We run hire sessions for drone racing, and beginners crash our aircraft all evening. We want our own micro brushless racing quadcopter, of the 124 mm class (motor to motor across the diagonal), to replace mixed shop-bought ones.

1. Volume: 2,000 a year, at a middle price. Parts that break often must be cheap.
2. It flies on our stock of single 3.7 V lithium cells: 40 x 18 x 7 mm, 8.7 g, 300 mAh. Their two-pole plug has a 2 mm pitch and bears 2 A continuously. The cell must change in seconds.
3. It also lifts our 6.5 g video set, so the payload is 15.2 g in all.
4. Dry mass, without cell and video set: 40 g at most.
5. Full thrust on a fresh cell: at least 2.5 times the flying weight. Full power is 32 W.
6. One cell lasts a 5 minute heat.
7. With propellers on and the cell off, it fits a tray compartment 180 mm square and 50 mm deep.
8. It survives a hard, flat landing of 20 N on its feet.
9. Staff change a propeller at the trackside by hand. A dead motor or its electronics must not scrap the frame.
10. Hirers must see at a glance which end is the front.
11. It works with 2.4 GHz transmitters across an 80 m course.
12. It flies in halls and over mown grass, in evening damp but not in rain.
13. Staff plug and unplug things in a hurry. A plug in the wrong socket must not destroy the aircraft.

The maker is a model-aircraft kit firm with a small machine shop. It has no carbon-fibre laminate, and its narrowest grooving blade is 0.4 mm.

The designer's answer:

The flying weight comes first. I aim for 36 g dry, and with the 15.2 g payload that makes 51.2 g, or 0.50 N. Each rotor carries 0.13 N in a hover and has to reach 0.31 N for the thrust target. I design the propeller and its mounting for 0.5 N. The 20 N landing is the flying weight at 40 g, and puts 5 N on each of four feet.

**Fitting four propellers round a cell**

The 124 mm diagonal puts the motors 87.7 mm apart in a square. I choose an X, so that the nose stays open for the camera; a plus layout would put an arm and a propeller in its view.

The tray would allow propellers of 92 mm, but neighbours would then overlap. The blades' tips turn between the levels of the two frame plates, so they also have to pass the standoffs, whose faces are 39.8 mm from the motor axis. An 80 mm propeller would strike them. A 65 mm one fits easily, but ideal hover power goes as one over the diameter, so it costs 15% more from a small cell. I take 75 mm. That leaves 1.5 mm in plan to the top plate's corner and 12.7 mm between discs.

Red propellers go in front and black ones behind, which shows the heading without another part.

**A frame without carbon**

Carbon laminate would be the natural sheet, being several times stiffer, but the shop has none. A moulded nylon frame needs a large tool and is softer still. I use 1.2 mm phenolic laminate, routed, with no tooling to pay for.

One cross-shaped plate would be simplest, but a broken arm would scrap it. So a 44.4 mm centre plate carries four arms 9 mm wide, each on two M1.4 screws. At those screws an arm has 5.8 mm of width left, a section modulus of 5.8 x 1.2² / 6 = 1.4 mm³. A foot's 5 N acts 26 mm further out: 130 N mm, or 93 MPa. That is too near the laminate's strength, some 130 MPa.

The leg cures this. It stands on edge under the arm, with a spine that runs inward past the screws and is bonded into the centre plate by a second tab. Arm and spine together have about 5.3 mm³ there, so the nominal bending stress drops to 25 MPa, provided that the bond holds. Corners will see more; I estimate 80 MPa at the worst one.

The motor sits on a separate seat under the arm's tip. With two screws out, seat and motor come away together, and the bonded leg stays.

The top plate, 28 x 40 mm, takes the cell under two rubber bands. Four turned aluminium standoffs hold it 13 mm above the centre plate, which leaves 4.2 mm over the mated throttle plug for its wires to turn.

**Motors that take the propeller directly**

A geared motor could be smaller, but the gears would be one more thing to break in a crash. I use direct-drive outrunners, 13 mm across, with nine teeth and twelve magnets.

| Per rotor | Speed | Torque needed | Motor gives |
|---|---|---|---|
| Hover | 8,800 rpm | 0.85 mN m | 2.6 mN m rated |
| Full throttle | 16,000 rpm | 2.8 mN m | 5.5 mN m peak |

The full-throttle torque is the hover's times (16,000 / 8,800)². It lies just above the rating, so it is for bursts.

The stator is a stack of nine stamped 0.35 mm laminations: at 72,000 a year a die pays. Base and bell cap are turned and milled aluminium, the flux ring is turned steel, and the shaft is hardened stainless steel. Two 1.5 x 4 x 1.2 mm ball bearings sit 4.8 mm apart between centres. Thrust pulls a clip and a brass washer against the lower one. The clip is 0.3 mm thick in a groove cut by the 0.4 mm blade, so the rotor has 0.1 mm of end play.

A propeller nut would need a spanner at the trackside. Instead the nylon hub is pressed on, and only about 1 mm at its nose grips the 1.5 mm shaft. The shaft's tail stands 0.3 mm proud of the motor screws, so a hard block under it takes the push and the bearings' balls don't. The propellers are injection moulded, with one tool for each hand of rotation.

**Eight amperes through a two-ampere plug**

Full power is 32 W / 3.7 V, about 8.6 A. The cell's plug bears 2 A for good, and a hover takes about 1.4 A. A bigger plug would mean new leads on the whole stock of cells, so I keep theirs and have the firmware hold the current to 2 A rms in any minute. Beyond a hover that allows (2² - 1.4²) x 60 / (8.5² - 1.4²), a little under 2 s of full throttle a minute. For racing this is the design's hardest limit. Whether it will do is still to be asked of the hire firm; more needs a bigger plug on every cell.

One board with four speed controllers would be tidier, but a single dead channel would scrap it. Four boards of 13 x 10.5 mm sit under the edges of the centre plate, each held by an adhesive pad and a turn of polyimide tape. Each has its own 4 A fuse on the flight controller, which rides on 2 mm of foam to keep rotor vibration from its gyroscope. A PET film lies under the foam, because phenolic takes up damp.

The supply and throttle wires drop through slots in the centre plate, and the phase leads run along the arms. The throttle plug's nose is 5.9 mm wide and the sensor socket's mouth 5 mm at its widest, so the one can't enter the other. The aerial is a quarter wave at 2.4 GHz: 300 / 2.4 / 4 = 31 mm.

**Building and mending**

Each motor is built aside and screwed to its seat and arm. The arms go on the centre plate, and the legs are glued in from below. Speed controllers, film, foam and flight controller follow, then the top plate, and the propeller last. To change a motor, staff undo two screws and unsolder three leads; for a speed controller they cut its tape and unsolder six. The rear one's new tape has to be threaded under the flight controller. A broken arm is a longer job, because the leg's epoxy has to be cut. The bond gives stiffness, but whether so long a repair suits nightly crashes stays open; if not, the leg needs screws.

**Check against the brief**

- Class: met, 2 x 62 = 124 mm.
- Tray: met, 163 mm square and 41 mm high.
- Dry mass: met by estimate at 36 g; to be weighed.
- Cell and payload: the cell fits the top plate; the time to change it is to be tested. The video set has no mount of its own and has to be strapped on; a place that leaves the cell free to change must still be drawn.
- Thrust: about 0.4 N a rotor, 1.6 / 0.50 = 3.2 times the flying weight. To be tested, and only in the short bursts above.
- Power: 8.5 A x 3.7 V = 31.5 W; to be tested, as is the firmware's limit that protects the plug.
- Heat of 5 minutes: 0.3 Ah at 2 A is 9 minutes to empty; to be tested.
- Landing: to be tested by drops, once the strength of the spine's bond is worked out.
- Propeller by hand: to be tested. I expect some 58 N when new, and 58 x 0.105 / 0.07 = 87 N with the tightest bore. If that is too much, the bore needs a closer tolerance. The loosest hub, damp and relaxed, should still hold 7 mN m against the motor's 5.5.
- Motor or speed controller replaced without scrapping the frame: met.
- Front visible: met by colour.
- Radio range: to be tested.
- Damp: to be tested. Motors and boards are open to the air, and grit can enter too. The boards need a protective lacquer, which isn't in the model yet.
- Wrong plug: met for the throttle plug in the sensor socket. The sensor and expansion sockets are both four-way JST SH, so their plugs can be swapped, and a narrower plug may enter a wider socket of its own series; those pairs need pin-outs that bear a swap, or different sockets, and are then to be tested.
- Price: not costed, nor are the parts that break often; both sums are due before release.

Two weak spots remain. In phenolic I estimate the arm's first bending mode at 120 Hz, below the hover's 8,800 / 60 = 147 Hz, so the rotors pass through it on every start, and a twisting mode may lie in their range. Both must be worked out more closely, and arm or spine resized if a speed held in flight meets one. The speed controllers' transistors would also overheat if they worked at 4 A without pause. In flight only the current limit and the propellers' draught protect them, so their temperature has to be measured on the first aircraft, and the boards given more copper if they run too hot.

design.py (build123d, millimetres) builds the pieces and their assembly, and ends with product, the parts list, where each made piece names the folder of its shop programs. Its other words: bodies: what moves as one, the first standing still; joins: how the copies of a body hold; joints: a tree, each at 0 in the pose drawn; flexible: thin and springy; cables: drawn only; order: each copy with the way it comes from, and how far; show: about six seconds of the product at work; in_place: wound, tied or threaded where it sits; carries: the load of its use; yearly: how many are made in a year; spec: the ratings, loads, sizes and flows of such a product; drives: what moves each axis; tools: tool points with their payload; balances: it walks, flies, swims or balances; tolerances: datums, sizes and fits that matter, by piece. Part 1 of 2:

FILE: design.py
import functools
import math

from build123d import *


MOTOR_RADIUS = 62
SHEET = 1.2
PLATE_Z = 14.6
DECK_Z = PLATE_Z + SHEET
ARM_TOP_Z = DECK_Z + SHEET
PLATE_HALF = 22.2
PLATE_CORNER = 26.9
SLOT_AT, SLOT_LENGTH, SLOT_WIDTH = 12.3, 16.6, 3.2
SCREW_D, SCREW_PITCH, SCREW_HOLE = 1.4, 0.3, 1.6
HEAD_D, HEAD_HEIGHT = 2.5, 0.8
FRAME_SCREW, MOTOR_SCREW = 4, 2.8
NUT_FLATS, NUT_HEIGHT = 3, 1.2  # DIN 934 M1.4

ARM_WIDTH, ARM_ROOT, ARM_GAP = 9, 22.6, 0.3
ROOT_SCREWS = [(25, side * 2.5) for side in (1, -1)]
TIP_SCREWS = [(53.3, side * 2.3) for side in (1, -1)]
ARM_SLOTS, ARM_SLOT_LENGTH, ARM_SLOT_WIDTH = (32.1, 39.7), 5, 2.2
TAB_AT, TAB_LENGTH, TAB_PLAY = 47.5, 4.4, 0.25
SEAT_ROOT, SEAT_HOLE = 51.3, 3.8
BEAD_LENGTH, BEAD_WIDTH, BEAD_HEIGHT = 6, 4, 0.5

SPINE_STEP, SPINE_Z, SPINE_NOTCH_Z = 27.5, 12.5, 14.2
ROOT_TAB_AT, ROOT_TAB_SHORT = 19.6, 0.2  # the spine runs on under the centre plate and is bonded into it
LEG_INNER, LEG_HEEL, LEG_OUTER, LEG_TOE, LEG_END = 42.5, 49, 50.6, 52.5, 53.5
TOE_HEIGHT, GUSSET_Z = 1.8, 11.2
LEG_WINDOW = [(44.3, 13.2), (49.1, 13.2), (49.1, 3.4)]
LEG_RADIUS = 0.55

POST_X, POST_Y, POST_D, POST_LENGTH = 12, 18, 2.4, 13
POST_THREAD, POST_DRILL = 3.4, 4.4
POSTS = [(sx * POST_X, sy * POST_Y) for sx in (1, -1) for sy in (1, -1)]
TOP_Z = DECK_Z + POST_LENGTH
TOP_WIDTH, TOP_LENGTH, TOP_CORNER = 28, 40, 2
WINDOW_WIDTH, WINDOW_LENGTH, WINDOW_AT = 11.6, 12, 9
NOTCH_AT, NOTCH_WIDTH, NOTCH_DEPTH = 7.9, 3.8, 3
ROUTED_RADIUS = 0.8

# Motor; heights count from the underside of its base
MOTOR_D = 13
FLANGE_D, FLANGE_HEIGHT = 12.8, 1.6
MOUNT_CIRCLE, MOUNT_START = 6.6, 60  # three M1.4, the usual face of a micro motor
VENTS, VENT_WIDTH, VENT_DEPTH, VENT_AT, VENT_HOLE = 9, 1.6, 0.8, 5, 1.2
LEAD_NOTCH_AT, LEAD_ANGLE = 4.3, 120
TUBE_D, TUBE_TOP, TUBE_BORE, SHOULDER_D = 4.8, 6, 3.3, 5.1
BEARING_D, BEARING_WIDTH, INNER_RING_D, BALL_D, BALL_CIRCLE = 4, 1.2, 2.2, 0.7, 2.6  # 681X
BEARING_SEAT = BEARING_D + 0.01  # H7: the outer rings slip in, and retaining compound holds them
STATOR_D, STACK_Z, LAMINATION, LAMINATIONS = 10.4, 2.45, 0.35, 9
STATOR_BORE, STATOR_KEY = TUBE_D + 0.05, 0.5
STACK_HEIGHT = LAMINATIONS * LAMINATION
TEETH, TOOTH_WIDTH, YOKE_R, SHOE_ROOT, SHOE_TIP, SLOT_MOUTH = 9, 1, 2.95, 4.45, 4.78, 0.7
COAT, COAT_FROM, COAT_TO = 0.1, 2.75, 5.1
COIL_FROM, COIL_TO, COIL_BUILD = 3.05, 4.5, 0.5
RING_Z, RING_HEIGHT, RING_BORE = 2, 4.7, 12.2
RING_TOP = RING_Z + RING_HEIGHT
MAGNETS, MAGNET_ARC, MAGNET_HEIGHT, AIR_GAP, GLUE_LINE = 12, 24, 3.5, 0.2, 0.02
COMB, POCKET_ARC = 0.5, MAGNET_ARC + 0.5
SPIGOT, RECESS_D, RECESS_Z = 1.05, 11.2, 6.5
CAP_Z = RING_TOP - SPIGOT
CAP_TOP = 8.4
CAP_CROWN = [(MOTOR_D / 2, 7.4), (6.1, 7.7), (2.1, 7.9), (1.9, CAP_TOP)]
CAP_VENTS, CAP_VENT_D, CAP_VENT_AT, SCALLOP_Z = 6, 2.7, 4.1, 7
PRESS, SPIGOT_PRESS = 0.02, 0.04
SHAFT_D, SHAFT_TOP, COLLAR_D = 1.5, 13.5, 2
JOURNAL_D = SHAFT_D - 0.005  # g5: it slides through both inner rings
SHAFT_TAIL = -SHEET - HEAD_HEIGHT - 0.3
WASHER_D, WASHER = 2.2, 0.2
GROOVE_D, CLIP_D, CLIP = 1.2, 3.25, 0.3  # DIN 6799 size 1.2
GROOVE_WIDTH = 0.4  # the narrowest blade, for the standard's 0.34; it leaves the rotor 0.1 of end play
LEAD_IN = 0.1

# Propeller, 75 mm; heights count from the underside of its hub
HUB_HEIGHT, HUB_BORE, HUB_LIMITS = SHAFT_TOP - CAP_TOP, 1.43, (-0.035, 0.03)
HUB_GUIDE, HUB_LAND = 1.55, 1.2  # only the land at the nose grips, so that a hand presses it on and off
HUB_FOOT_R, HUB_R, HUB_NOSE_R = 1.9, 2.35, 1.2
HUB_BAND = (1.4, 4.4)  # straight from the blades' trailing to their leading edges, where the mould's parting crosses it
BLADE_EDGE = 0.45
# radius, leading edge y and z, trailing edge y and z, thickness along the axis
BLADE = [
    (1.3, 1.3, 4.3, -1.2, 1.4, 1.9),
    (3.5, 1.6, 4.6, -1.3, 1.5, 1.8),
    (7, 2.2, 4.7, -2.2, 1.5, 1.4),
    (11.5, 3.0, 4.7, -3.7, 1.3, 1.2),
    (17.5, 4.0, 4.7, -5.1, 1.2, 1.0),
    (24.5, 4.5, 4.6, -5.7, 1.5, 0.9),
    (30.5, 4.0, 4.6, -5.1, 2.3, 0.85),
    (34.5, 3.3, 4.4, -3.9, 2.9, 0.8),
    (36.6, 2.8, 4.3, -3.0, 3.2, 0.8),
    (37.4, 2.4, 4.2, -1.9, 3.4, 0.8),
]
CAMBER = 0.05

# Rotors: the arm's bearing, the sense seen from above (1 anticlockwise), the blades' angle from +x, the side of the leads
ROTORS = {"front right": (45, 1, -45, 1), "front left": (135, -1, 45, -1), "rear left": (225, 1, -39, 1), "rear right": (315, -1, 39, -1)}

# Flight controller
FC_BOARD, ESC_BOARD = 1, 0.8
FILM, FOAM = 0.1, 2
FC_Z = DECK_Z + FILM + FOAM
FC_TOP = FC_Z + FC_BOARD
FC_HALF_WIDTH, FC_HALF_LENGTH, TONGUE_HALF, TONGUE_END, FC_CORNER = 12, 12.6, 10.2, -21.3, 0.8
FC_HOLES, FC_HOLE_D = [(sx * 10.3, sy * 10.9) for sx in (1, -1) for sy in (1, -1)], 1.5
SH_PITCH, SH_DEPTH, SH_HEIGHT, SH_FACE_Y = 1, 4.25, 2.9, -20.3  # JST SH
SH_TAB = (0.4, 1.4, 1.9)
EXPANSION_X, SERIAL_X = -6.5, 5.3
BLADE_PITCH, PICO_FRONT, PICO_BACK, PICO_HEIGHT, PICO_MATED = 1.25, 1.15, 2.05, 4.2, 5.7  # Molex PicoBlade
PICO_WALL, PICO_FLOOR = 0.45, 1
AUX_AT, SENSOR_AT, THROTTLE_AT = (-6.5, -8), (5.9, -8.45), (-4.8, 7.1)
AERIAL_AT, AERIAL_D, AERIAL_REACH = (0, -20.2), 0.5, 30
TIE_AT, TIE_HOLE_D, TIE_SPAN, TIE_WIDTH, TIE, TIE_HEAD = (1.8, 10.4), 2.1, 4.4, 1.8, 0.7, (3, 3, 2.2)
TIE_HOLES = [(TIE_AT[0] + side * TIE_SPAN / 2, TIE_AT[1]) for side in (1, -1)]
BATTERY_PADS = {"red": (TIE_AT[0] - 1.6, 7), "black": (TIE_AT[0] + 1.6, 7)}
PAD_HALF, PAD_FRONT, PAD_RAIL, PAD_CORNER = 10.6, 10.2, 3.1, 0.5  # the film and the foam under the board
RADIO_BAY_Y, LEAD_BAY_Y, LEAD_BAY_WIDTH = -9.6, 5, 7.6
PLUG_Y, PLUG_Z, PLUG_PITCH = 22.3, 29.8, 2  # Molex 51006
PLUG_NECK, PLUG_MOUTH, PLUG_HEIGHT, PLUG_SHOULDER = (4.4, 2.8), (7.6, 4), 11.2, 4.4

# Speed controller, the right one; the others are it turned about the middle
ESC_LENGTH, ESC_WIDTH, ESC_EDGE, ESC_SHIFT, ESC_CORNER = 13, 10.5, 23.2, -3.3, 0.5
ESC_AT = ESC_EDGE - ESC_WIDTH / 2
ESC_PAD, ESC_PAD_WIDTH, ESC_PARTS = 0.2, 8, 1
ESC_BACK_Z = PLATE_Z - ESC_PAD
ESC_FACE_Z = ESC_BACK_Z - ESC_BOARD
PHASE_PADS = [(-5.45, y) for y in (-2.8, 0.2, 3.2)]
SUPPLY_PADS = {"black": (5.2, -4.15), "white": (5.2, -2.5), "red": (5.2, -0.85)}  # the throttle's pad keeps the poles apart
TAPE_WIDTH, TAPE = 8, 0.08
SIDES = {"right": 0, "front": 90, "left": 180, "rear": 270}

# Wires: outside diameters, and where they drop through a slot of the centre plate
BATTERY_WIRE, SUPPLY_WIRE, THROTTLE_WIRE, PHASE_WIRE = 1.5, 0.9, 0.6, 0.5
INSULATION = {"red": "#d42a1e", "black": "#1a1a1a", "white": "#efece4", "yellow": "#d9cf7a"}
DROP_BESIDE, DROP_UNDER = 13, 11.4
DROP_AT, UNDER_AT = {"black": 5.4, "white": 6.35, "red": 7.3}, {"black": 4.6, "red": 7}
ARCH_PADS, ARCH_Z = {"black": (10.7, -1.8), "red": (10.7, -4.4)}, {"black": 22.5, "red": 25}

UP = (Align.CENTER, Align.CENTER, Align.MIN)
DOWN = (Align.CENTER, Align.CENTER, Align.MAX)


def turned(point, angle):
    """A point turned about the upright axis."""
    c, s = math.cos(math.radians(angle)), math.sin(math.radians(angle))
    return (point[0] * c - point[1] * s, point[0] * s + point[1] * c, *point[2:])


def near(shapes, places):
    """The vertices that lie at the given places."""
    return [v for v in shapes if any(math.dist((v.X, v.Y), p) < 0.01 for p in places)]


MOUNT_HOLES = [turned((MOUNT_CIRCLE / 2, 0), MOUNT_START + 120 * k) for k in range(3)]
PLATE_HOLES = [turned(p, arm) for arm, *_ in ROTORS.values() for p in ROOT_SCREWS] + POSTS


# ---------------------------------------------------------------- frame

def make_centre_plate():
    with BuildPart() as plate:
        with BuildSketch() as outline:
            Rectangle(2 * PLATE_HALF, 2 * PLATE_HALF)
            Rectangle(2 * PLATE_CORNER, 2 * PLATE_CORNER, rotation=45, mode=Mode.INTERSECT)
            fillet(outline.vertices(), ROUTED_RADIUS)
            with PolarLocations(SLOT_AT, 4):
                SlotOverall(SLOT_LENGTH, SLOT_WIDTH, rotation=90, mode=Mode.SUBTRACT)
            with PolarLocations(ROOT_TAB_AT, 4, start_angle=45):
                SlotCenterToCenter(TAB_LENGTH, SHEET + TAB_PLAY, mode=Mode.SUBTRACT)
            with Locations(*PLATE_HOLES):
                Circle(SCREW_HOLE / 2, mode=Mode.SUBTRACT)
        extrude(amount=SHEET)
    return plate.part


def make_arm():
    """Along +x, about the middle of the aircraft."""
    with BuildPart() as arm:
        with BuildSketch() as outline:
            with Locations((ARM_ROOT, 0)):
                Rectangle(MOTOR_RADIUS - ARM_ROOT, ARM_WIDTH, align=(Align.MIN, Align.CENTER))
            with Locations((MOTOR_RADIUS, 0)):
                Circle(MOTOR_D / 2 + ARM_GAP, mode=Mode.SUBTRACT)
            fillet([v for v in outline.vertices() if abs(v.Y) > ARM_WIDTH / 4], 0.5)
            with Locations(*[(x, 0) for x in ARM_SLOTS]):
                SlotOverall(ARM_SLOT_LENGTH, ARM_SLOT_WIDTH, mode=Mode.SUBTRACT)
            with Locations((TAB_AT, 0)):
                SlotCenterToCenter(TAB_LENGTH, SHEET + TAB_PLAY, mode=Mode.SUBTRACT)
            with Locations(*ROOT_SCREWS, *TIP_SCREWS):
                Circle(SCREW_HOLE / 2, mode=Mode.SUBTRACT)
        extrude(amount=SHEET)
    return arm.part


def make_motor_seat():
    """About the motor's axis; its tongue lies under the arm."""
    with BuildPart() as seat:
        with BuildSketch() as outline:
            Circle(MOTOR_D / 2)
            Rectangle(MOTOR_RADIUS - SEAT_ROOT, ARM_WIDTH, align=(Align.MAX, Align.CENTER))
            fillet([v for v in outline.vertices() if v.X < 0 and abs(v.Y) > ARM_WIDTH / 4], 1)
            Circle(SEAT_HOLE / 2, mode=Mode.SUBTRACT)  # room for the shaft's clip
            with Locations(*MOUNT_HOLES, *[(x - MOTOR_RADIUS, y) for x, y in TIP_SCREWS]):
                Circle(SCREW_HOLE / 2, mode=Mode.SUBTRACT)
        extrude(amount=SHEET)
    return seat.part


def make_leg():
    """Flat: x along the arm, y the height above the floor. The spine stiffens the arm, and carries its moment past the root's screw holes into the centre plate."""
    tab_from, tab_to = TAB_AT - TAB_LENGTH / 2, TAB_AT + TAB_LENGTH / 2
    root_from, root_to = ROOT_TAB_AT - TAB_LENGTH / 2, ROOT_TAB_AT + TAB_LENGTH / 2 - ROOT_TAB_SHORT
    hollows = [(LEG_INNER, SPINE_Z), (LEG_OUTER, TOE_HEIGHT), (LEG_OUTER, GUSSET_Z), (tab_to, PLATE_Z), (SPINE_STEP, PLATE_Z), (root_to, PLATE_Z)]
    toe = [(LEG_HEEL, 0), (LEG_TOE, 0), (LEG_TOE, TOE_HEIGHT)]
    with BuildPart() as leg:
        with BuildSketch() as outline:
            Polygon((root_from, SPINE_Z), hollows[0], *toe, hollows[1], hollows[2], (LEG_END, SPINE_Z + 0.5), (LEG_END, PLATE_Z), hollows[3],
                    (tab_to, ARM_TOP_Z), (tab_from, ARM_TOP_Z), (tab_from, DECK_Z), (SPINE_STEP, DECK_Z), *hollows[4:],
                    (root_to, DECK_Z), (root_from, DECK_Z), align=None)
            fillet(near(outline.vertices(), hollows), LEG_RADIUS)
            fillet(near(outline.vertices(), [*toe, (root_from, SPINE_Z)]), 0.85)
            with Locations((tab_from - LEG_RADIUS, DECK_Z)):  # relief at the tab's root
                SlotOverall(4 * LEG_RADIUS, 2 * LEG_RADIUS, rotation=90, mode=Mode.SUBTRACT)
            with Locations(*[(x, DECK_Z) for x in ARM_SLOTS]):  # keeps the arm's slots open
                RectangleRounded(ARM_SLOT_LENGTH, 2 * (DECK_Z - SPINE_NOTCH_Z), ROUTED_RADIUS, mode=Mode.SUBTRACT)
            with BuildSketch(mode=Mode.SUBTRACT) as window:
                Polygon(*reversed(LEG_WINDOW), align=None)
                fillet(window.vertices(), LEG_RADIUS)  # round corners
        extrude(amount=SHEET)
    return leg.part


def make_epoxy_bead():
    """The cured drop over a leg's tab."""
    with BuildPart() as bead:
        with BuildSketch():
            SlotOverall(BEAD_LENGTH, BEAD_WIDTH)
        extrude(amount=BEAD_HEIGHT)
        fillet(bead.edges().group_by(Axis.Z)[-1], 0.9 * BEAD_HEIGHT)
    return bead.part


def make_top_plate():
    """The cell lies on it, under two rubber bands that hook in the notches."""
    with BuildPart() as plate:
        with BuildSketch() as outline:
            RectangleRounded(TOP_WIDTH, TOP_LENGTH, TOP_CORNER)
            with GridLocations(TOP_WIDTH, 2 * NOTCH_AT, 2, 2):
                RectangleRounded(2 * NOTCH_DEPTH, NOTCH_WIDTH, 1.2, mode=Mode.SUBTRACT)
            fillet([v for v in outline.vertices() if abs(v.X) > TOP_WIDTH / 2 - 0.01 and abs(v.Y) < NOTCH_AT + NOTCH_WIDTH], ROUTED_RADIUS)
            with GridLocations(0, 2 * WINDOW_AT, 1, 2):
                RectangleRounded(WINDOW_WIDTH, WINDOW_LENGTH, ROUTED_RADIUS, mode=Mode.SUBTRACT)
            with Locations(*POSTS):
                Circle(SCREW_HOLE / 2, mode=Mode.SUBTRACT)
        extrude(amount=SHEET)
    return plate.part


def make_standoff():
    core = SCREW_D - SCREW_PITCH
    with BuildPart() as post:
        Cylinder(POST_D / 2, POST_LENGTH, align=UP)
        chamfer(post.edges().filter_by(GeomType.CIRCLE), LEAD_IN)
        with Locations(Plane.XY, Plane(origin=(0, 0, POST_LENGTH), z_dir=(0, 0, -1))):
            Cylinder(SCREW_D / 2, POST_THREAD, align=UP, mode=Mode.SUBTRACT)
            Cylinder(core / 2, POST_DRILL, align=UP, mode=Mode.SUBTRACT)
    return post.part


def make_screw(length):
    """JCIS 10-70 type 3 miniature pan head screw with a cross recess."""
    with BuildPart() as screw:
        Cylinder(HEAD_D / 2, HEAD_HEIGHT, align=UP)
        fillet(screw.edges().sort_by(Axis.Z)[-1], 0.45)
        Cylinder(SCREW_D / 2, length, align=DOWN)
        chamfer(screw.edges().sort_by(Axis.Z)[0], 0.15)
        with BuildSketch(Plane.XY.offset(HEAD_HEIGHT)):
            Rectangle(1.5, 0.35)
            Rectangle(0.35, 1.5)
        extrude(amount=-0.55, mode=Mode.SUBTRACT)
    return screw.part


def make_nut():
    with BuildPart() as nut:
        with BuildSketch():
            RegularPolygon(NUT_FLATS / 2, 6, major_radius=False)
            Circle(SCREW_D / 2, mode=Mode.SUBTRACT)
        extrude(amount=NUT_HEIGHT)
    return nut.part


# ---------------------------------------------------------------- motor

def make_motor_base():
    """Flange, bearing tube and the stack's shoulder. Vents run under the flange; three are cut through for the leads."""
    with BuildPart() as base:
        with BuildSketch(Plane.XZ):
            Polygon((BEARING_SEAT / 2, 0), (FLANGE_D / 2, 0), (FLANGE_D / 2, FLANGE_HEIGHT), (SHOULDER_D / 2, FLANGE_HEIGHT),
                    (SHOULDER_D / 2, STACK_Z), (TUBE_D / 2, STACK_Z), (TUBE_D / 2, TUBE_TOP - LEAD_IN), (TUBE_D / 2 - LEAD_IN, TUBE_TOP),
                    (BEARING_SEAT / 2 + LEAD_IN, TUBE_TOP), (BEARING_SEAT / 2, TUBE_TOP - LEAD_IN), (BEARING_SEAT / 2, TUBE_TOP - BEARING_WIDTH),
                    (TUBE_BORE / 2, TUBE_TOP - BEARING_WIDTH), (TUBE_BORE / 2, BEARING_WIDTH), (BEARING_SEAT / 2, BEARING_WIDTH), align=None)
        revolve(axis=Axis.Z)
        chamfer(base.edges().group_by(Axis.Z)[0].sort_by(SortBy.RADIUS), LEAD_IN)
        with BuildSketch():
            with PolarLocations(VENT_AT + 2, VENTS):
                SlotCenterToCenter(4, VENT_WIDTH)
        extrude(amount=VENT_DEPTH, mode=Mode.SUBTRACT)
        with BuildSketch():
            with PolarLocations(LEAD_NOTCH_AT + 2, 360 // LEAD_ANGLE):
                SlotCenterToCenter(4, VENT_WIDTH)
            with PolarLocations(VENT_AT, VENTS):
                Circle(VENT_HOLE / 2)
            with Locations(*MOUNT_HOLES):
                Circle(SCREW_D / 2)
        extrude(amount=FLANGE_HEIGHT, mode=Mode.SUBTRACT)
    return base.part


def stator_slot():
    """The corners of one winding slot, which lies along +x."""
    half = math.radians(180 / TEETH)
    flank = [(x, x * math.tan(half) - TOOTH_WIDTH / 2 / math.cos(half)) for x in (YOKE_R, SHOE_ROOT)]
    side = [*flank, (SHOE_TIP, SLOT_MOUTH / 2), (STATOR_D / 2 + 0.5, SLOT_MOUTH / 2)]
    return [(x, -y) for x, y in side] + side[::-1]


def stator_outline():
    with BuildSketch() as outline:
        Circle(STATOR_D / 2)
        with PolarLocations(0, TEETH, start_angle=180 / TEETH):
            Polygon(*stator_slot(), align=None, mode=Mode.SUBTRACT)
    return outline.sketch


def make_lamination():
    """The notch in the bore keys it on the stacking mandrel, where its bonding varnish is cured, and keys the stack on the winder's arbor."""
    with BuildPart() as lamination:
        extrude(stator_outline(), amount=LAMINATION)
        Cylinder(STATOR_BORE / 2, LAMINATION, align=UP, mode=Mode.SUBTRACT)
        with Locations((STATOR_BORE / 2, 0)):
            Cylinder(STATOR_KEY / 2, LAMINATION, align=UP, mode=Mode.SUBTRACT)
    return lamination.part


@functools.cache
def coated_stack():
    """All that lies within the coat's outer face."""
    with BuildPart() as stack:
        with BuildSketch(Plane.XY.offset(-COAT)):
            add(stator_outline())
            offset(amount=COAT, kind=Kind.INTERSECTION)
            Circle(COAT_TO, mode=Mode.INTERSECT)
            Circle(COAT_FROM, mode=Mode.SUBTRACT)
        extrude(amount=STACK_HEIGHT + 2 * COAT)
    return stack.part


def make_stator_coat():
    """Epoxy resin powder, fused over slots, teeth and both end faces; the bore, its shoulder and the pole faces are masked."""
    with BuildPart() as coat:
        add(coated_stack())
        extrude(stator_outline(), amount=STACK_HEIGHT, mode=Mode.SUBTRACT)
    return coat.part


def make_winding():
    """Nine coils of nine turns on the coated teeth, every third in one phase, and the crossover wires that lead to the star point."""
    with BuildPart() as coil:
        for x, build in ((COIL_FROM, COIL_BUILD - 0.05), (COIL_TO, COIL_BUILD + 0.1)):
            with BuildSketch(Plane.YZ.offset(x)), Locations((0, STACK_HEIGHT / 2)):
                RectangleRounded(TOOTH_WIDTH + 2 * (COAT + build), STACK_HEIGHT + 2 * (COAT + COIL_BUILD), 0.65)
        loft()
        add(coated_stack(), mode=Mode.SUBTRACT)
    with BuildPart() as winding:
        with PolarLocations(0, TEETH):
            add(coil.part)
        with BuildSketch(Plane.XY.offset(STACK_HEIGHT + COAT + 0.05)):
            Circle(COIL_FROM + 0.3)
            Circle(COAT_FROM, mode=Mode.SUBTRACT)
        extrude(amount=0.3)
    return winding.part


def make_ring(outside, bore, height):
    """A bearing's ring, a washer or a plain sleeve."""
    with BuildPart() as ring:
        Cylinder(outside / 2, height, align=UP)
        Cylinder(bore / 2, height, align=UP, mode=Mode.SUBTRACT)
    return ring.part


def make_outer_ring():
    """Its row of balls runs in the inner ring's groove, and holds it both ways along the axis."""
    with BuildPart() as ring:
        add(make_ring(BEARING_D, INNER_RING_D + 0.1, BEARING_WIDTH))
        with Locations((0, 0, BEARING_WIDTH / 2)):
            Torus(BALL_CIRCLE / 2, BALL_D / 2)
    return ring.part


def make_inner_ring():
    with BuildPart() as ring:
        add(make_ring(INNER_RING_D, SHAFT_D, BEARING_WIDTH))
        with Locations((0, 0, BEARING_WIDTH / 2)):
            Torus(BALL_CIRCLE / 2, BALL_D / 2 + 0.01, mode=Mode.SUBTRACT)
    return ring.part


def make_flux_ring():
    with BuildPart() as ring:
        add(make_ring(MOTOR_D, RING_BORE, RING_HEIGHT))
        chamfer(ring.edges().group_by(Axis.Z)[-1].sort_by(SortBy.RADIUS)[0], LEAD_IN)
    return ring.part


def make_magnet():
    with BuildPart() as magnet:
        with BuildSketch(Plane.XZ), Locations((STATOR_D / 2 + AIR_GAP, 0)):
            Rectangle((RING_BORE - STATOR_D) / 2 - AIR_GAP - GLUE_LINE, MAGNET_HEIGHT, align=Align.MIN)
        revolve(axis=Axis.Z, revolution_arc=MAGNET_ARC)
    return magnet.part


def magnet_pocket():
    """The corners of one pocket of the comb, which lies along +x."""
    outer, inner = MOTOR_D / 2 + 1, RECESS_D / 2 - 1
    return [turned((r, 0), side * POCKET_ARC / 2) for r, side in ((outer, 1), (inner, 1), (inner, -1), (outer, -1))]


def make_bell_cap():
    """The spigot ends in a comb whose pockets space the magnets. Each vent runs out through the rim as a scallop."""
    spigot, tips = (RING_BORE + SPIGOT_PRESS) / 2, CAP_Z - COMB
    with BuildPart() as cap:
        with BuildSketch(Plane.XZ):
            Polygon((COLLAR_D / 2, RECESS_Z), (RECESS_D / 2, RECESS_Z), (RECESS_D / 2, tips), (spigot - LEAD_IN, tips), (spigot, tips + LEAD_IN),
                    (spigot, RING_TOP), (MOTOR_D / 2, RING_TOP), *CAP_CROWN, (COLLAR_D / 2 + LEAD_IN, CAP_TOP), (COLLAR_D / 2, CAP_TOP - LEAD_IN), align=None)
        revolve(axis=Axis.Z)
        with BuildSketch(Plane.XY.offset(tips)), PolarLocations(0, MAGNETS):
            Polygon(*magnet_pocket(), align=None)
        extrude(amount=COMB, mode=Mode.SUBTRACT)
        with PolarLocations(CAP_VENT_AT, CAP_VENTS):
            Cylinder(CAP_VENT_D / 2, CAP_TOP, align=UP, mode=Mode.SUBTRACT)
        with BuildSketch(Plane.XY.offset(SCALLOP_Z)), PolarLocations(CAP_VENT_AT, CAP_VENTS):
            Rectangle(MOTOR_D / 2, CAP_VENT_D, align=(Align.MIN, Align.CENTER))
        extrude(amount=CAP_TOP - SCALLOP_Z, mode=Mode.SUBTRACT)
    return cap.part


def make_shaft():
    """The collar is pressed into the cap; the upper bearing bears on one side of it and the propeller on the other."""
    r, journal, collar = SHAFT_D / 2, JOURNAL_D / 2, (COLLAR_D + PRESS) / 2
    with BuildPart() as shaft:
        with BuildSketch(Plane.XZ):
            Polygon((0, SHAFT_TAIL), (journal - LEAD_IN, SHAFT_TAIL), (journal, SHAFT_TAIL + LEAD_IN), (journal, TUBE_TOP), (collar - LEAD_IN / 2, TUBE_TOP),
                    (collar, TUBE_TOP + 2 * LEAD_IN), (collar, CAP_TOP), (r, CAP_TOP), (r, SHAFT_TOP - 2 * LEAD_IN), (r - 2 * LEAD_IN, SHAFT_TOP),
                    (0, SHAFT_TOP), align=None)
            with Locations((GROOVE_D / 2, -WASHER)):
                Rectangle(r, GROOVE_WIDTH, align=(Align.MIN, Align.MAX), mode=Mode.SUBTRACT)
        revolve(axis=Axis.Z)
    return shaft.part


def make_clip():
    with BuildPart() as clip:
        with BuildSketch():
            Circle(CLIP_D / 2)
            Circle(GROOVE_D / 2, mode=Mode.SUBTRACT)
            Polygon((0, -0.5), (0.6, -0.5), (CLIP_D / 2, -1), (CLIP_D / 2, 1), (0.6, 0.5), (0, 0.5), align=None, mode=Mode.SUBTRACT)
        extrude(amount=CLIP)
    return clip.part


# ---------------------------------------------------------------- propeller

def camber_line(row, sense, lift=0):
    """Points across a blade from its trailing to its leading edge: on the mean line, or with lift 1 on its back and -1 on its face."""
    x, lead_y, lead_z, trail_y, trail_z, thick = row
    points = []
    for t in (0, 0.1, 0.3, 0.5, 0.7, 0.9, 1):
        bow = 4 * t * (1 - t)
        z = trail_z + (lead_z - trail_z) * t + CAMBER * (lead_y - trail_y) * bow
        points.append((x, sense * (trail_y + (lead_y - trail_y) * t), z + lift * (BLADE_EDGE + (thick - BLADE_EDGE) * bow) / 2))
    return points


def blade_section(row, sense):
    back, face = camber_line(row, sense, 1), camber_line(row, sense, -1)
    with BuildLine() as section:
        Spline(*back)
        Line(back[-1], face[-1])
        Spline(*face[::-1])
        Line(face[0], back[0])
    return Face(section.wire())


@functools.cache
def make_propeller(sense):
    sections = [blade_section(row, sense) for row in BLADE]
    with BuildPart() as blade:
        loft(sections)
    with BuildPart() as propeller:
        with BuildSketch(Plane.XZ):
            with BuildLine():
                low, high = [(HUB_R, z) for z in HUB_BAND]
                Polyline((HUB_NOSE_R, HUB_HEIGHT), (0, HUB_HEIGHT), (0, 0), (HUB_FOOT_R, 0))
                TangentArc(low, (HUB_FOOT_R, 0), tangent=(0, -1))
                Line(low, high)
                Spline(high, (HUB_NOSE_R, HUB_HEIGHT), tangents=[(0, 1), (-1, 0.15)])
            make_face()
        revolve(axis=Axis.Z)
        with PolarLocations(0, 2):
            add(blade.part)
        Cylinder(HUB_BORE / 2, HUB_HEIGHT, align=UP, mode=Mode.SUBTRACT)
        with BuildSketch(Plane.XZ):
            land = HUB_HEIGHT - HUB_LAND
            Polygon((0, 0), (HUB_GUIDE / 2 + 0.2, 0), (HUB_GUIDE / 2, 0.3), (HUB_GUIDE / 2, land - 0.2), (HUB_BORE / 2, land), (0, land), align=None)
        revolve(axis=Axis.Z, mode=Mode.SUBTRACT)
    return propeller.part


def make_anticlockwise_propeller():
    return make_propeller(1)


def make_clockwise_propeller():
    return make_propeller(-1)


# ---------------------------------------------------------------- electrics

def make_flight_controller():
    with BuildPart() as board:
        with BuildSketch() as outline:
            Rectangle(2 * FC_HALF_WIDTH, 2 * FC_HALF_LENGTH)
            Rectangle(2 * TONGUE_HALF, -TONGUE_END, align=(Align.CENTER, Align.MAX))
            fillet(outline.vertices(), FC_CORNER)
            with Locations(*FC_HOLES):
                Circle(FC_HOLE_D / 2, mode=Mode.SUBTRACT)
            with Locations(*TIE_HOLES):
                Circle(TIE_HOLE_D / 2, mode=Mode.SUBTRACT)
        extrude(amount=FC_BOARD)
    return board.part


def make_speed_controller():
    with BuildPart() as board:
        with BuildSketch():
            RectangleRounded(ESC_LENGTH, ESC_WIDTH, ESC_CORNER)
        extrude(amount=ESC_BOARD)
    return board.part


def make_pad(length, width, thickness):
    with BuildPart() as pad:
        Box(length, width, thickness, align=UP)
    return pad.part


def make_insulating_film():
    rear_slot = -SLOT_AT + SLOT_WIDTH / 2
    corner = (Align.MIN, Align.MAX)
    with BuildPart() as film:
        with BuildSketch() as outline:
            with Locations((-PAD_HALF, PAD_HALF)):
                Rectangle(2 * PAD_HALF, PAD_HALF - TONGUE_END, align=corner)
            with Locations((PAD_RAIL - PAD_HALF, rear_slot)):
                Rectangle(2 * (PAD_HALF - PAD_RAIL), SLOT_WIDTH, align=corner, mode=Mode.SUBTRACT)
                Rectangle(TAPE_WIDTH + 0.4, -TONGUE_END, align=corner, mode=Mode.SUBTRACT)
            fillet(outline.vertices(), PAD_CORNER)
        extrude(amount=FILM)
    return film.part


def make_foam_tape():
    """Carries the flight controller from end to end: two rails pass the receiver under the tongue, and a bay takes the battery's joints and tie."""
    with BuildPart() as foam:
        with BuildSketch() as outline:
            with Locations((0, PAD_FRONT)):
                Rectangle(2 * PAD_HALF, PAD_FRONT - TONGUE_END, align=(Align.CENTER, Align.MAX))
            with Locations((0, RADIO_BAY_Y)):
                Rectangle(2 * (PAD_HALF - PAD_RAIL), -TONGUE_END, align=(Align.CENTER, Align.MAX), mode=Mode.SUBTRACT)
            with Locations((TIE_AT[0], LEAD_BAY_Y)):
                Rectangle(LEAD_BAY_WIDTH, PAD_FRONT, align=(Align.CENTER, Align.MIN), mode=Mode.SUBTRACT)
            fillet(outline.vertices(), PAD_CORNER)
        extrude(amount=FOAM)
    return foam.part


def make_cable_tie():
    """Through two holes of the flight controller and over both battery leads; z = 0 is the board's underside."""
    height = FC_BOARD + BATTERY_WIRE
    with BuildPart() as tie:
        with BuildSketch(Plane.XZ), Locations((0, height / 2)):
            RectangleRounded(TIE_SPAN + TIE, height + 2 * TIE, TIE + 0.3)
            RectangleRounded(TIE_SPAN - TIE, height, 0.3, mode=Mode.SUBTRACT)
        extrude(amount=TIE_WIDTH / 2, both=True)
        with Locations((TIE_SPAN / 4, 0, height)):
            Box(*TIE_HEAD, align=UP)
        with Locations((TIE_SPAN / 4, 0, height + TIE)):  # the pawl's window
            Box(2 * TIE, TIE_WIDTH + 0.1, TIE_HEAD[2], align=UP, mode=Mode.SUBTRACT)
    return tie.part


def make_tape():
    """One turn through a slot, round the plate's edge and the speed controller."""
    inner, crest = ESC_EDGE - ESC_WIDTH, ESC_FACE_Z - ESC_PARTS
    loop = [(inner, ESC_FACE_Z), (inner + 0.3, crest), (ESC_EDGE - 0.3, crest), (ESC_EDGE, ESC_FACE_Z), (ESC_EDGE, ESC_BACK_Z),
            (PLATE_HALF, DECK_Z), (SLOT_AT + SLOT_WIDTH / 2, DECK_Z), (inner, ESC_BACK_Z)]
    with BuildPart() as tape:
        with BuildSketch(Plane.XZ):
            Polygon(*loop, align=None)
            offset(amount=TAPE, kind=Kind.INTERSECTION)
            Polygon(*loop, align=None, mode=Mode.SUBTRACT)
        extrude(amount=TAPE_WIDTH / 2, both=True)
    return tape.part


def make_side_socket(ways, tabs_at=(0, 0.3, 0)):
    """JST SH, side entry; the mouth lies at y = 0 and opens toward -y."""
    span = (ways - 1) * SH_PITCH
    mouth = (Align.CENTER, Align.MIN, Align.MIN)
    with BuildPart() as socket:
        Box(span + 3, SH_DEPTH, SH_HEIGHT, align=mouth)
        chamfer(socket.edges().filter_by(Axis.Y).group_by(Axis.Z)[-1], 0.15)
        with Locations(tabs_at), GridLocations(span + 3, 0, 2, 1):  # recesses of the two solder tabs
            Box(*SH_TAB, align=mouth, mode=Mode.SUBTRACT)
        with Locations((0, 0, 0.5)):
            Box(span + 1.3, 3.2, 1.7, align=mouth, mode=Mode.SUBTRACT)
        with Locations((0, 0, 0.8)):
            Box(span + 2, 3.2, 0.6, align=mouth, mode=Mode.SUBTRACT)
        with Locations((0, 1, 1.3)), GridLocations(SH_PITCH, 0, ways, 1):
            Box(0.2, 2.4, 0.5, align=mouth)
    return socket.part


def make_top_socket(ways):
    """JST SH, top entry, about its middle: the same housing stood on its back, with the solder tabs at its foot. The mouth is"""
    housing = make_side_socket(ways, (0, SH_DEPTH - SH_TAB[1], SH_HEIGHT - SH_TAB[2]))
    with BuildPart() as socket:
        with Locations(Plane(origin=(0, SH_HEIGHT / 2, SH_DEPTH), x_dir=(-1, 0, 0), z_dir=(0, -1, 0))):
            add(housing)
    return socket.part


def make_upright_socket(ways):
    """Molex PicoBlade, top entry, about its row of pins."""
    span, middle = (ways - 1) * BLADE_PITCH, (PICO_BACK - PICO_FRONT) / 2
    with BuildPart() as socket:
        with Locations((0, middle)):
            Box(span + 3, PICO_FRONT + PICO_BACK, PICO_HEIGHT, align=UP)
        with Locations((0, middle, PICO_FLOOR)):
            Box(span + 3 - 2 * PICO_WALL, PICO_FRONT + PICO_BACK - 2 * PICO_WALL, PICO_HEIGHT, align=UP, mode=Mode.SUBTRACT)
        with Locations((0, -PICO_FRONT, PICO_HEIGHT)), GridLocations(span, 0, 2, 1):
            Box(0.4, 1.2, 1.8, align=DOWN, mode=Mode.SUBTRACT)
        with Locations((0, 0, PICO_FLOOR)), GridLocations(BLADE_PITCH, 0, ways, 1):
            Box(0.3, 0.3, 2.4, align=UP)
    return socket.part


def make_throttle_plug():
    """Molex 51021, four ways; two ribs key it in the socket's slits."""
    span, middle = 3 * BLADE_PITCH, (PICO_BACK - PICO_FRONT) / 2
    with BuildPart() as plug:
        with Locations((0, middle, PICO_FLOOR)):
            Box(span + 3 - 2 * PICO_WALL + 2 * PRESS, PICO_FRONT + PICO_BACK - 2 * PICO_WALL + 2 * PRESS, PICO_HEIGHT - PICO_FLOOR, align=UP)
        with Locations((0, middle, PICO_HEIGHT)):
            Box(span + 3, PICO_FRONT + PICO_BACK, PICO_MATED - PICO_HEIGHT, align=UP)
        with Locations((0, 0.3 - PICO_FRONT, PICO_HEIGHT)), GridLocations(span, 0, 2, 1):
            Box(0.3, 0.5, 1.6, align=DOWN)
        with GridLocations(BLADE_PITCH, 0, 4, 1):
            Box(0.7, 0.7, PICO_MATED - 1, align=UP, mode=Mode.SUBTRACT)
    return plug.part


def make_battery_plug():
    """Molex 51006, two ways; the cell's plug enters from the top."""
    with BuildPart() as plug:
        for z, size in ((0, PLUG_NECK), (PLUG_SHOULDER, PLUG_NECK), (PLUG_SHOULDER + 2.2, PLUG_MOUTH), (PLUG_HEIGHT, PLUG_MOUTH)):
            with BuildSketch(Plane.XY.offset(z)):
                RectangleRounded(*size, 0.4)
        loft(ruled=True)
        with Locations((0, 0, PLUG_HEIGHT)):
            Box(PLUG_MOUTH[0] - 1.4, PLUG_MOUTH[1] - 1.2, 4.6, align=DOWN, mode=Mode.SUBTRACT)
            Box(PLUG_NECK[0], 2 * PLUG_MOUTH[1], 0.5, align=DOWN, mode=Mode.SUBTRACT)
        with BuildSketch(Plane.XZ.offset(0.8)):
            with Locations((0, 8.3)), GridLocations(PLUG_PITCH, 0, 2, 1):
                Rectangle(0.7, 3.2)
            with Locations((0, 4.6)), GridLocations(PLUG_PITCH, 0, 2, 1):
                Rectangle(0.7, 1.7)
        extrude(amount=2, mode=Mode.SUBTRACT)
        with Locations((0, 0, PLUG_HEIGHT - 4.6)), GridLocations(PLUG_PITCH, 0, 2, 1):
            Box(0.5, 0.5, 3.3, align=UP)
    return plug.part


def make_aerial():
    """A quarter wave at 2.4 GHz; it lies under its pad and runs toward -y."""
    with BuildPart() as aerial:
        with BuildLine() as path:
            Line((0, 0, -AERIAL_D / 2), (0, -1.5, -AERIAL_D / 2))
            Spline((0, -1.5, -AERIAL_D / 2), (-0.9, -7, -0.1), (-0.9, -AERIAL_REACH, -0.3), tangents=[(0, -1, 0), (0.02, -1, -0.02)])
        with BuildSketch(Plane(origin=(0, 0, -AERIAL_D / 2), z_dir=(0, -1, 0))):
            Circle(AERIAL_D / 2)
        sweep(path=path.wire())
    return aerial.part


# ---------------------------------------------------------------- wires

def wire(d, colour, corners):
    """A lead on the frame along straight lines, with every corner bent to over three diameters."""
    corners = [Vector(c) for c in corners]
    ways = [(b - a).normalized() for a, b in zip(corners, corners[1:])]
    points = [(corners[0], ways[0])]
    for corner, before, after in zip(corners[1:], ways, ways[1:]):
        half = math.radians(before.get_angle(after)) / 2
        radius = 3.1 * d
        reach = max(radius * math.tan(half), d)
        radius = reach / math.tan(half)
        crown = corner + (after - before).normalized() * (radius / math.cos(half) - radius)
        points += [(corner - before * reach, before), (crown, (before + after).normalized()), (corner + after * reach, after)]
    points.append((corners[-1], ways[-1]))
    return {"d": d, "finish": f"{INSULATION[colour]} plastic", "through": [["frame", [round(v, 3) for v in p], [round(v, 4) for v in w]] for p, w in points]}


def on_esc(pad, d):
    """Where a wire of diameter d lies on a pad of the right speed controller."""
    return (ESC_AT + pad[1], ESC_SHIFT + pad[0], ESC_FACE_Z - d / 2)


def supply_pad(side, colour):
    """The flight controller's pad for a speed controller: above the slot at front and rear, beside it at left and right."""
    return turned(ARCH_PADS[colour] if side in ("right", "left") else (DROP_UNDER, UNDER_AT[colour]), SIDES[side])


def supply_wire(side, colour):
    if side in ("right", "left"):
        drop = (DROP_BESIDE, DROP_AT[colour])
        start = [(*ARCH_PADS[colour], FC_TOP), (*ARCH_PADS[colour], ARCH_Z[colour]), (*drop, ARCH_Z[colour])]
    else:
        drop = (DROP_UNDER, UNDER_AT[colour])
        start = [(*drop, FC_Z)]
    way = [*start, (*drop, ESC_FACE_Z - 1.1), on_esc(SUPPLY_PADS[colour], SUPPLY_WIRE)]
    return wire(SUPPLY_WIRE, colour, [turned(p, SIDES[side]) for p in way])


def throttle_wire(side):
    way = ("left", "front", "rear", "right").index(side)
    pin = (THROTTLE_AT[0] + (way - 1.5) * BLADE_PITCH, THROTTLE_AT[1])
    crest, under = FC_TOP + PICO_MATED + 2.5, ESC_FACE_Z - 0.7
    tail = [on_esc(SUPPLY_PADS["white"], THROTTLE_WIRE)]
    if side == "rear":  # the board's tongue covers the rear slot, so this one takes the right slot's end, and passes between the rear supply leads
        drop = (FC_HALF_WIDTH + 0.35, ESC_SHIFT - TAPE_WIDTH / 2 - 0.5)
        tail.insert(0, (DROP_UNDER - 2, UNDER_AT["red"] + 0.8, under))
    else:
        drop = turned((DROP_BESIDE, UNDER_AT["black"] if side == "front" else DROP_AT["white"]), SIDES[side])
    fall = {"front": 0, "left": 4, "rear": 3, "right": 4.5}[side]
    return wire(THROTTLE_WIRE, "white", [(*pin, FC_TOP + PICO_MATED), (*pin, crest), (*drop, crest - fall), (*drop, under), *[turned(p, SIDES[side]) for p in tail]])


def phase_wire(arm, side, phase):
    """From the coils through the base's notch and beside the arm, if need be through the spine's outer notch, and under the root's nut to the speed controller."""
    step = (phase - 1) * PHASE_WIRE
    beside, tucked = side * (ARM_WIDTH / 2 + 0.35), (SPINE_NOTCH_Z + DECK_Z) / 2 + step
    abreast, low = SHEET / 2 + 0.4 + 0.8 * phase, ARM_TOP_Z - FRAME_SCREW - 0.35
    notch = [turned(p, side * LEAD_ANGLE) for p in ((4, step, DECK_Z + STACK_Z - COAT - COIL_BUILD - PHASE_WIRE / 2), (7.8, step, DECK_Z + 0.4 + step))]
    across = [(ARM_SLOTS[1] + 2.6, -2, tucked), (ARM_SLOTS[1] - 2.6, 2, tucked)] if side < 0 else []
    way = [*[(MOTOR_RADIUS + x, y, z) for x, y, z in notch], (54.5, beside, DECK_Z + step), (47, beside, tucked), *across,
           (33, 1.3, tucked - 0.5), (28.5, abreast, low), (21.5 + 1.8 * phase, abreast, low)]
    end = on_esc(PHASE_PADS[phase], PHASE_WIRE)
    tail = [(end[0], end[1] - 2.2, end[2] - 0.15), end]
    return wire(PHASE_WIRE, "yellow", [turned(p, arm) for p in way] + [turned(p, arm + 45) for p in tail])


def battery_wire(colour):
    """From its pad flat along the board, under the tie, and up to the plug."""
    x, y = BATTERY_PADS[colour]
    side, level = math.copysign(1, x - TIE_AT[0]), FC_TOP + BATTERY_WIRE / 2
    tied, pin = TIE_AT[0] + side * BATTERY_WIRE / 2, side * PLUG_PITCH / 2
    return wire(BATTERY_WIRE, colour, [(x, y, level), (tied, TIE_AT[1] - 1, level), (tied, TIE_AT[1] + 3, level), (pin, PLUG_Y, level + 1.5), (pin, PLUG_Y, PLUG_Z)])

if __name__ == "__main__":
    arms = [Rot(0, 0, arm) for arm, *_ in ROTORS.values()]
    motors = [place * Pos(MOTOR_RADIUS, 0, DECK_Z) for place in arms]
    props = [place * Pos(0, 0, CAP_TOP) * Rot(0, 0, angle - arm) for place, (arm, _, angle, _) in zip(motors, ROTORS.values())]
    sides = [Rot(0, 0, angle) for angle in SIDES.values()]
    over = Rot(180, 0, 0)
    bearing_places = [place * Pos(0, 0, z) for place in motors for z in (0, TUBE_TOP - BEARING_WIDTH)]
    arm_screws = [place * Pos(x, y) for place in arms for x, y in ROOT_SCREWS + TIP_SCREWS]

    arm, seat, leg, bead, standoff = make_arm(), make_motor_seat(), make_leg(), make_epoxy_bead(), make_standoff()
    frame_screw, motor_screw, nut = make_screw(FRAME_SCREW), make_screw(MOTOR_SCREW), make_nut()
    base, lamination, coat, winding = make_motor_base(), make_lamination(), make_stator_coat(), make_winding()
    outer_ring, inner_ring = make_outer_ring(), make_inner_ring()
    cap, flux_ring, magnet, shaft = make_bell_cap(), make_flux_ring(), make_magnet(), make_shaft()
    washer, clip = make_ring(WASHER_D, SHAFT_D + 0.05, WASHER), make_clip()
    esc, esc_pad, tape = make_speed_controller(), make_pad(ESC_PAD_WIDTH, ESC_LENGTH - 1, ESC_PAD), make_tape()

    assembly = Compound(children=[
        Pos(0, 0, PLATE_Z) * make_centre_plate(),  # Centre plate-1
        *[place * Pos(0, 0, DECK_Z) * arm for place in arms],  # Arm
        *[place * Pos(0, 0, -SHEET) * seat for place in motors],  # Motor seat
        *[place * Pos(0, SHEET / 2) * Rot(90, 0, 0) * leg for place in arms],  # Leg
        *[place * Pos(TAB_AT, 0, ARM_TOP_Z) * bead for place in arms],  # Epoxy bead
        *[Pos(x, y, DECK_Z) * standoff for x, y in POSTS],  # Standoff
        Pos(0, 0, TOP_Z) * make_top_plate(),  # Top plate-1
        *[place * Pos(0, 0, ARM_TOP_Z) * frame_screw for place in arm_screws],  # Frame screw
        *[Pos(x, y, PLATE_Z) * over * frame_screw for x, y in POSTS],  # Frame screw
        *[Pos(x, y, TOP_Z + SHEET) * frame_screw for x, y in POSTS],  # Frame screw
        *[place * Pos(0, 0, PLATE_Z - NUT_HEIGHT) * nut for place in arm_screws],  # Nut
        *[place * Pos(x, y, -SHEET) * over * motor_screw for place in motors for x, y in MOUNT_HOLES],  # Motor screw
        *[place * base for place in motors],  # Motor base
        *[place * Pos(0, 0, STACK_Z + k * LAMINATION) * lamination for place in motors for k in range(LAMINATIONS)],  # Lamination
        *[place * Pos(0, 0, STACK_Z) * coat for place in motors],  # Stator coat
        *[place * Pos(0, 0, STACK_Z) * winding for place in motors],  # Winding
        *[place * outer_ring for place in bearing_places],  # Bearing outer ring
        *[place * inner_ring for place in bearing_places],  # Bearing inner ring
        *[place * shaft for place in motors],  # Shaft
        *[place * cap for place in motors],  # Bell cap
        *[place * Pos(0, 0, RING_Z) * flux_ring for place in motors],  # Flux ring
        *[place * Pos(0, 0, CAP_Z - MAGNET_HEIGHT) * Rot(0, 0, k * 360 / MAGNETS - MAGNET_ARC / 2) * magnet for place in motors for k in range(MAGNETS)],  # Magnet
        *[place * Pos(0, 0, -WASHER) * washer for place in motors],  # Thrust washer
        *[place * Pos(0, 0, -WASHER - GROOVE_WIDTH) * clip for place in motors],  # Shaft clip
        props[0] * make_anticlockwise_propeller(),  # Red anticlockwise propeller-1
        props[1] * make_clockwise_propeller(),  # Red clockwise propeller-1
        props[2] * make_anticlockwise_propeller(),  # Black anticlockwise propeller-1
        props[3] * make_clockwise_propeller(),  # Black clockwise propeller-1
        *[place * Pos(ESC_AT, ESC_SHIFT, ESC_BACK_Z) * esc_pad for place in sides],  # Adhesive pad
        *[place * Pos(ESC_AT, ESC_SHIFT, ESC_BACK_Z) * Rot(0, 0, 90) * over * esc for place in sides],  # Speed controller
        *[place * Pos(0, ESC_SHIFT) * tape for place in sides],  # Polyimide tape
        Pos(0, 0, DECK_Z) * make_insulating_film(),  # Insulating film-1
        Pos(0, 0, DECK_Z + FILM) * make_foam_tape(),  # Foam tape-1
        Pos(0, 0, FC_Z) * make_flight_controller(),  # Flight controller-1
        Pos(EXPANSION_X, SH_FACE_Y, FC_TOP) * make_side_socket(4),  # Expansion socket-1
        Pos(SERIAL_X, SH_FACE_Y, FC_TOP) * make_side_socket(5),  # Serial socket-1
        Pos(*AUX_AT, FC_TOP) * make_upright_socket(3),  # Auxiliary socket-1
        Pos(*SENSOR_AT, FC_TOP) * make_top_socket(4),  # Sensor socket-1
        Pos(*THROTTLE_AT, FC_TOP) * make_upright_socket(4),  # Throttle socket-1
        Pos(*THROTTLE_AT, FC_TOP) * make_throttle_plug(),  # Throttle plug-1
        Pos(*AERIAL_AT, FC_Z) * make_aerial(),  # Aerial-1
        Pos(*TIE_AT, FC_Z) * make_cable_tie(),  # Cable tie-1
        Pos(0, PLUG_Y, PLUG_Z) * make_battery_plug(),  # Battery plug-1
    ])


def copies(piece, group, each=1):
    """The names of the copies of a piece that belong to one motor or arm, counted from 0."""
    return [f"{piece}-{group * each + k + 1}" for k in range(each)]


def one(piece, group):
    return copies(piece, group)[0]


def thread(male, start, end, at=(0, 0)):
    return {"male": male, "d": SCREW_D, "pitch": SCREW_PITCH, "from": [*at, start], "to": [*at, end]}


def put(names, way=None, travel=20):
    return {"put": names} if way is None else {"put": names, "from": list(way), "travel": travel}


ABOVE, BELOW = (0, 0, 1), (0, 0, -1)
PROPELLERS = ["Red anticlockwise propeller-1", "Red clockwise propeller-1", "Black anticlockwise propeller-1", "Black clockwise propeller-1"]
SOCKETS = ["Expansion socket-1", "Serial socket-1", "Auxiliary socket-1", "Sensor socket-1", "Throttle socket-1"]
AXES = {name: turned((MOTOR_RADIUS, 0, DECK_Z), arm) for name, (arm, *_) in ROTORS.items()}
BEARING = "ball bearing 681X, 1.5 x 4 x 1.2"
CARBON = {"material": "phenolic laminate", "finish": "#1f1f21 plastic"}
NYLON = {"material": "PA6", "finish": "#e6dfc8 plastic"}


def motor_joins(k):
    base, coat, ring, cap, shaft = (one(piece, k) for piece in ("Motor base", "Stator coat", "Flux ring", "Bell cap", "Shaft"))
    stack = copies("Lamination", k, LAMINATIONS)
    return [*[[upper, lower, "glue"] for lower, upper in zip(stack, stack[1:])], [coat, stack[-1], "glue"], [one("Winding", k), coat, "tie"],
            *[[sheet, base, "glue"] for sheet in stack], *[[outer, base, "glue"] for outer in copies("Bearing outer ring", k, 2)],
            [shaft, cap, "press"], [cap, ring, "press"], *[[magnet, ring, "glue"] for magnet in copies("Magnet", k, MAGNETS)],
            [one("Shaft clip", k), shaft, "snap"], [shaft, PROPELLERS[k], "press"]]


def arm_steps(k, arm):
    """Stator, bell, motor and arm are each built aside. The stator is bonded, coated, wound and tested before it meets the base; the bearings follow its cure."""
    # Each bell is balanced to 0.01 g mm with a dab of epoxy putty under its cap; the dab is left out
    outer, inner = copies("Bearing outer ring", k, 2), copies("Bearing inner ring", k, 2)
    bell = [put(copies("Bell cap", k)), put(copies("Shaft", k), ABOVE), put(copies("Flux ring", k), BELOW), put(copies("Magnet", k, MAGNETS), BELOW)]
    first, *sheets = copies("Lamination", k, LAMINATIONS)
    stator = [put([first]), *[put([sheet], ABOVE) for sheet in sheets],
              {"put": copies("Stator coat", k), "in_place": "poured"}, {"put": copies("Winding", k), "in_place": "wound"}]
    motor = [put(copies("Motor base", k)), {"group": f"stator {k + 1}", "steps": stator}, put([f"@stator {k + 1}"], ABOVE),
             put([outer[0], inner[0]], BELOW), put([outer[1], inner[1]], ABOVE),
             {"group": f"bell {k + 1}", "steps": bell}, put([f"@bell {k + 1}"], ABOVE), put(copies("Thrust washer", k), BELOW),
             put(copies("Shaft clip", k), turned((-1, 0, 0), arm), 10)]
    steps = [put(copies("Motor seat", k)), put(copies("Arm", k), ABOVE), put(copies("Frame screw", k, 4)[2:], ABOVE), put(copies("Nut", k, 4)[2:], BELOW),
             {"group": f"motor {k + 1}", "steps": motor}, put([f"@motor {k + 1}"], ABOVE), put(copies("Motor screw", k, 3), BELOW)]
    return [{"group": f"arm {k + 1}", "steps": steps}, put([f"@arm {k + 1}"], ABOVE), put(copies("Frame screw", k, 4)[:2], ABOVE),
            put(copies("Nut", k, 4)[:2], BELOW), put(copies("Leg", k), BELOW), {"put": copies("Epoxy bead", k), "in_place": "poured"}]


product = {
    "name": "Micro brushless quadcopter, 124 mm",
    "yearly": 2000,
    "pieces": {
        "Centre plate": {"folder": "centre_plate", **CARBON},
        "Arm": {"folder": "arm", **CARBON},
        "Motor seat": {"folder": "motor_seat", **CARBON},
        "Leg": {"folder": "leg", **CARBON},
        "Top plate": {"folder": "top_plate", **CARBON},
        "Standoff": {"folder": "standoff", "material": "aluminium 6061-T6", "finish": "aluminium",
                     "threads": [thread(False, 0, POST_THREAD), thread(False, POST_LENGTH, POST_LENGTH - POST_THREAD)]},
        "Motor base": {"folder": "motor_base", "material": "aluminium 6061-T6", "finish": "#17171a anodised",
                       "threads": [thread(False, 0, FLANGE_HEIGHT, at) for at in MOUNT_HOLES]},
        "Lamination": {"folder": "lamination", "material": "electrical steel M270-35A", "finish": "steel"},
        "Shaft": {"folder": "shaft", "material": "stainless steel 420", "finish": "stainless steel"},
        "Bell cap": {"folder": "bell_cap", "material": "aluminium 6061-T6", "finish": "#17171a anodised"},
        "Flux ring": {"folder": "flux_ring", "material": "free-cutting steel 11SMnPb30", "finish": "nickel"},
        "Red anticlockwise propeller": {"folder": "anticlockwise_propeller", "material": "PA6", "finish": "#f5322a plastic"},
        "Black anticlockwise propeller": {"folder": "anticlockwise_propeller", "material": "PA6", "finish": "#222223 plastic"},
        "Red clockwise propeller": {"folder": "clockwise_propeller", "material": "PA6", "finish": "#f5322a plastic"},
        "Black clockwise propeller": {"folder": "clockwise_propeller", "material": "PA6", "finish": "#222223 plastic"},
        "Flight controller": {"folder": "flight_controller", "material": "FR4", "finish": "black plastic"},
        "Speed controller": {"folder": "speed_controller", "material": "FR4", "finish": "#8c1c14 plastic"},
        "Insulating film": {"folder": "insulating_film", "material": "PET", "finish": "black plastic"},  # self-adhesive
        "Foam tape": {"folder": "foam_tape", "material": "foam", "finish": "black rubber"},  # adhesive on both faces
        "Frame screw": {"bought": "pan head screw M1.4x4, JCIS 10-70, with locking patch", "material": "steel", "finish": "nickel", "threads": [thread(True, 0, -FRAME_SCREW)]},
        "Motor screw": {"bought": "pan head screw M1.4x2.8, JCIS 10-70, with locking patch", "material": "steel", "finish": "nickel", "threads": [thread(True, 0, -MOTOR_SCREW)]},
        "Nut": {"bought": "hexagon nut M1.4, DIN 934", "material": "steel", "finish": "nickel", "threads": [thread(False, 0, NUT_HEIGHT)]},
        "Stator coat": {"bought": "class F insulating epoxy resin", "material": "resin", "finish": "#2f7d5a paint"},
        "Winding": {"bought": "enamelled copper wire 0.25 mm, nine motor coils of nine turns in star", "material": "copper", "finish": "#8e1b1b paint", "grams": 0.4},
        "Magnet": {"bought": "neodymium arc magnet N52, 0.7 x 2.4 x 3.5", "material": "neodymium", "finish": "nickel", "grams": 0.043},
        "Bearing outer ring": {"bought": BEARING, "material": "bearing steel 100Cr6", "finish": "steel", "grams": 0.06},  # with balls and cage
        "Bearing inner ring": {"bought": BEARING, "material": "bearing steel 100Cr6", "finish": "steel", "grams": 0.02},
        "Thrust washer": {"bought": "brass shim washer 1.5 x 2.2 x 0.2", "material": "brass C260", "finish": "brass"},
        "Shaft clip": {"bought": "E-clip for a 1.2 mm groove, DIN 6799", "material": "spring steel", "finish": "blackened steel", "flexible": True},
        "Epoxy bead": {"bought": "black epoxy adhesive", "material": "resin", "finish": "black plastic"},
        "Adhesive pad": {"bought": "insulating double-sided tape 0.2 mm", "material": "PET", "finish": "dark grey plastic"},
        "Polyimide tape": {"bought": "polyimide adhesive tape 8 mm", "material": "polyimide", "finish": "#74491a plastic", "grams": 0.02, "flexible": True},
        "Cable tie": {"bought": "miniature cable tie 1.8 x 71, cut off", "material": "PA6", "finish": "black plastic", "flexible": True},
        "Expansion socket": {"bought": "socket JST SM04B-SRSS-TB, 50 V 1 A", "grams": 0.1, **NYLON},
        "Serial socket": {"bought": "socket JST SM05B-SRSS-TB, 50 V 1 A", "grams": 0.12, **NYLON},
        "Auxiliary socket": {"bought": "socket Molex 53047-0310, 1 A", "grams": 0.08, **NYLON},
        "Sensor socket": {"bought": "socket JST BM04B-SRSS-TB, 50 V 1 A", "grams": 0.1, **NYLON},  # too small for the throttle plug
        "Throttle socket": {"bought": "socket Molex 53047-0410, 1 A", "grams": 0.1, **NYLON},
        "Throttle plug": {"bought": "plug Molex 51021-0400 with crimp contacts, 1 A", "grams": 0.1, **NYLON},
        "Aerial": {"bought": "insulated aerial wire 0.5 x 31 mm", "material": "copper", "finish": "#b5443c plastic", "grams": 0.02},
        "Battery plug": {"bought": "battery plug Molex 51006-0200 with crimp contacts", "material": "PA6", "finish": "#ecebe6 plastic", "grams": 0.25},
    },
    "bodies": {"frame": [], **{f"{name} rotor": [*[one(piece, k) for piece in ("Shaft", "Bell cap", "Flux ring", "Thrust washer", "Shaft clip")], PROPELLERS[k],
                                                 *copies("Bearing inner ring", k, 2), *copies("Magnet", k, MAGNETS)] for k, name in enumerate(ROTORS)}},
    "joins": [
        *[join for k in range(4) for join in motor_joins(k)],
        *[[one(a, k), one(b, k), "glue"] for k in range(4)
          for a, b in (("Leg", "Arm"), ("Epoxy bead", "Arm"), ("Speed controller", "Adhesive pad"))],
        *[[one(piece, k), "Centre plate-1", "glue"] for k in range(4) for piece in ("Leg", "Adhesive pad", "Polyimide tape")],
        ["Insulating film-1", "Centre plate-1", "glue"], ["Foam tape-1", "Insulating film-1", "glue"], ["Flight controller-1", "Foam tape-1", "glue"],
        ["Cable tie-1", "Flight controller-1", "tie"],
        *[[part, "Flight controller-1", "solder"] for part in [*SOCKETS, "Aerial-1"]],
        ["Throttle plug-1", "Throttle socket-1", "press"],  # held by its friction lock and contacts
    ],
    "joints": [{"name": name, "type": "hinge", "on": "frame", "moves": f"{name} rotor", "at": AXES[name], "axis": [0, 0, sense]}
               for name, (_, sense, _, _) in ROTORS.items()],
    # Direct drive, 1.48 mN m an ampere and 0.21 ohm between phases: 2.6 mN m at 2 A, 5.5 mN m at 4 A.
    # A hover takes 8,800 rpm and 0.85 mN m; a full cell gives 16,000 rpm and 0.4 N a rotor, over three times the flying weight in all
    "drives": [{"joint": name, "by": [one("Winding", k), one("Flux ring", k)], "rated": 0.0026, "peak": 0.0055, "speed": 96000, "brake": False}
               for k, name in enumerate(ROTORS)],
    "tools": [{"on": "Top plate-1", "at": [0, 0, TOP_Z + SHEET], "payload_kg": 0.0152}],
    "balances": True,
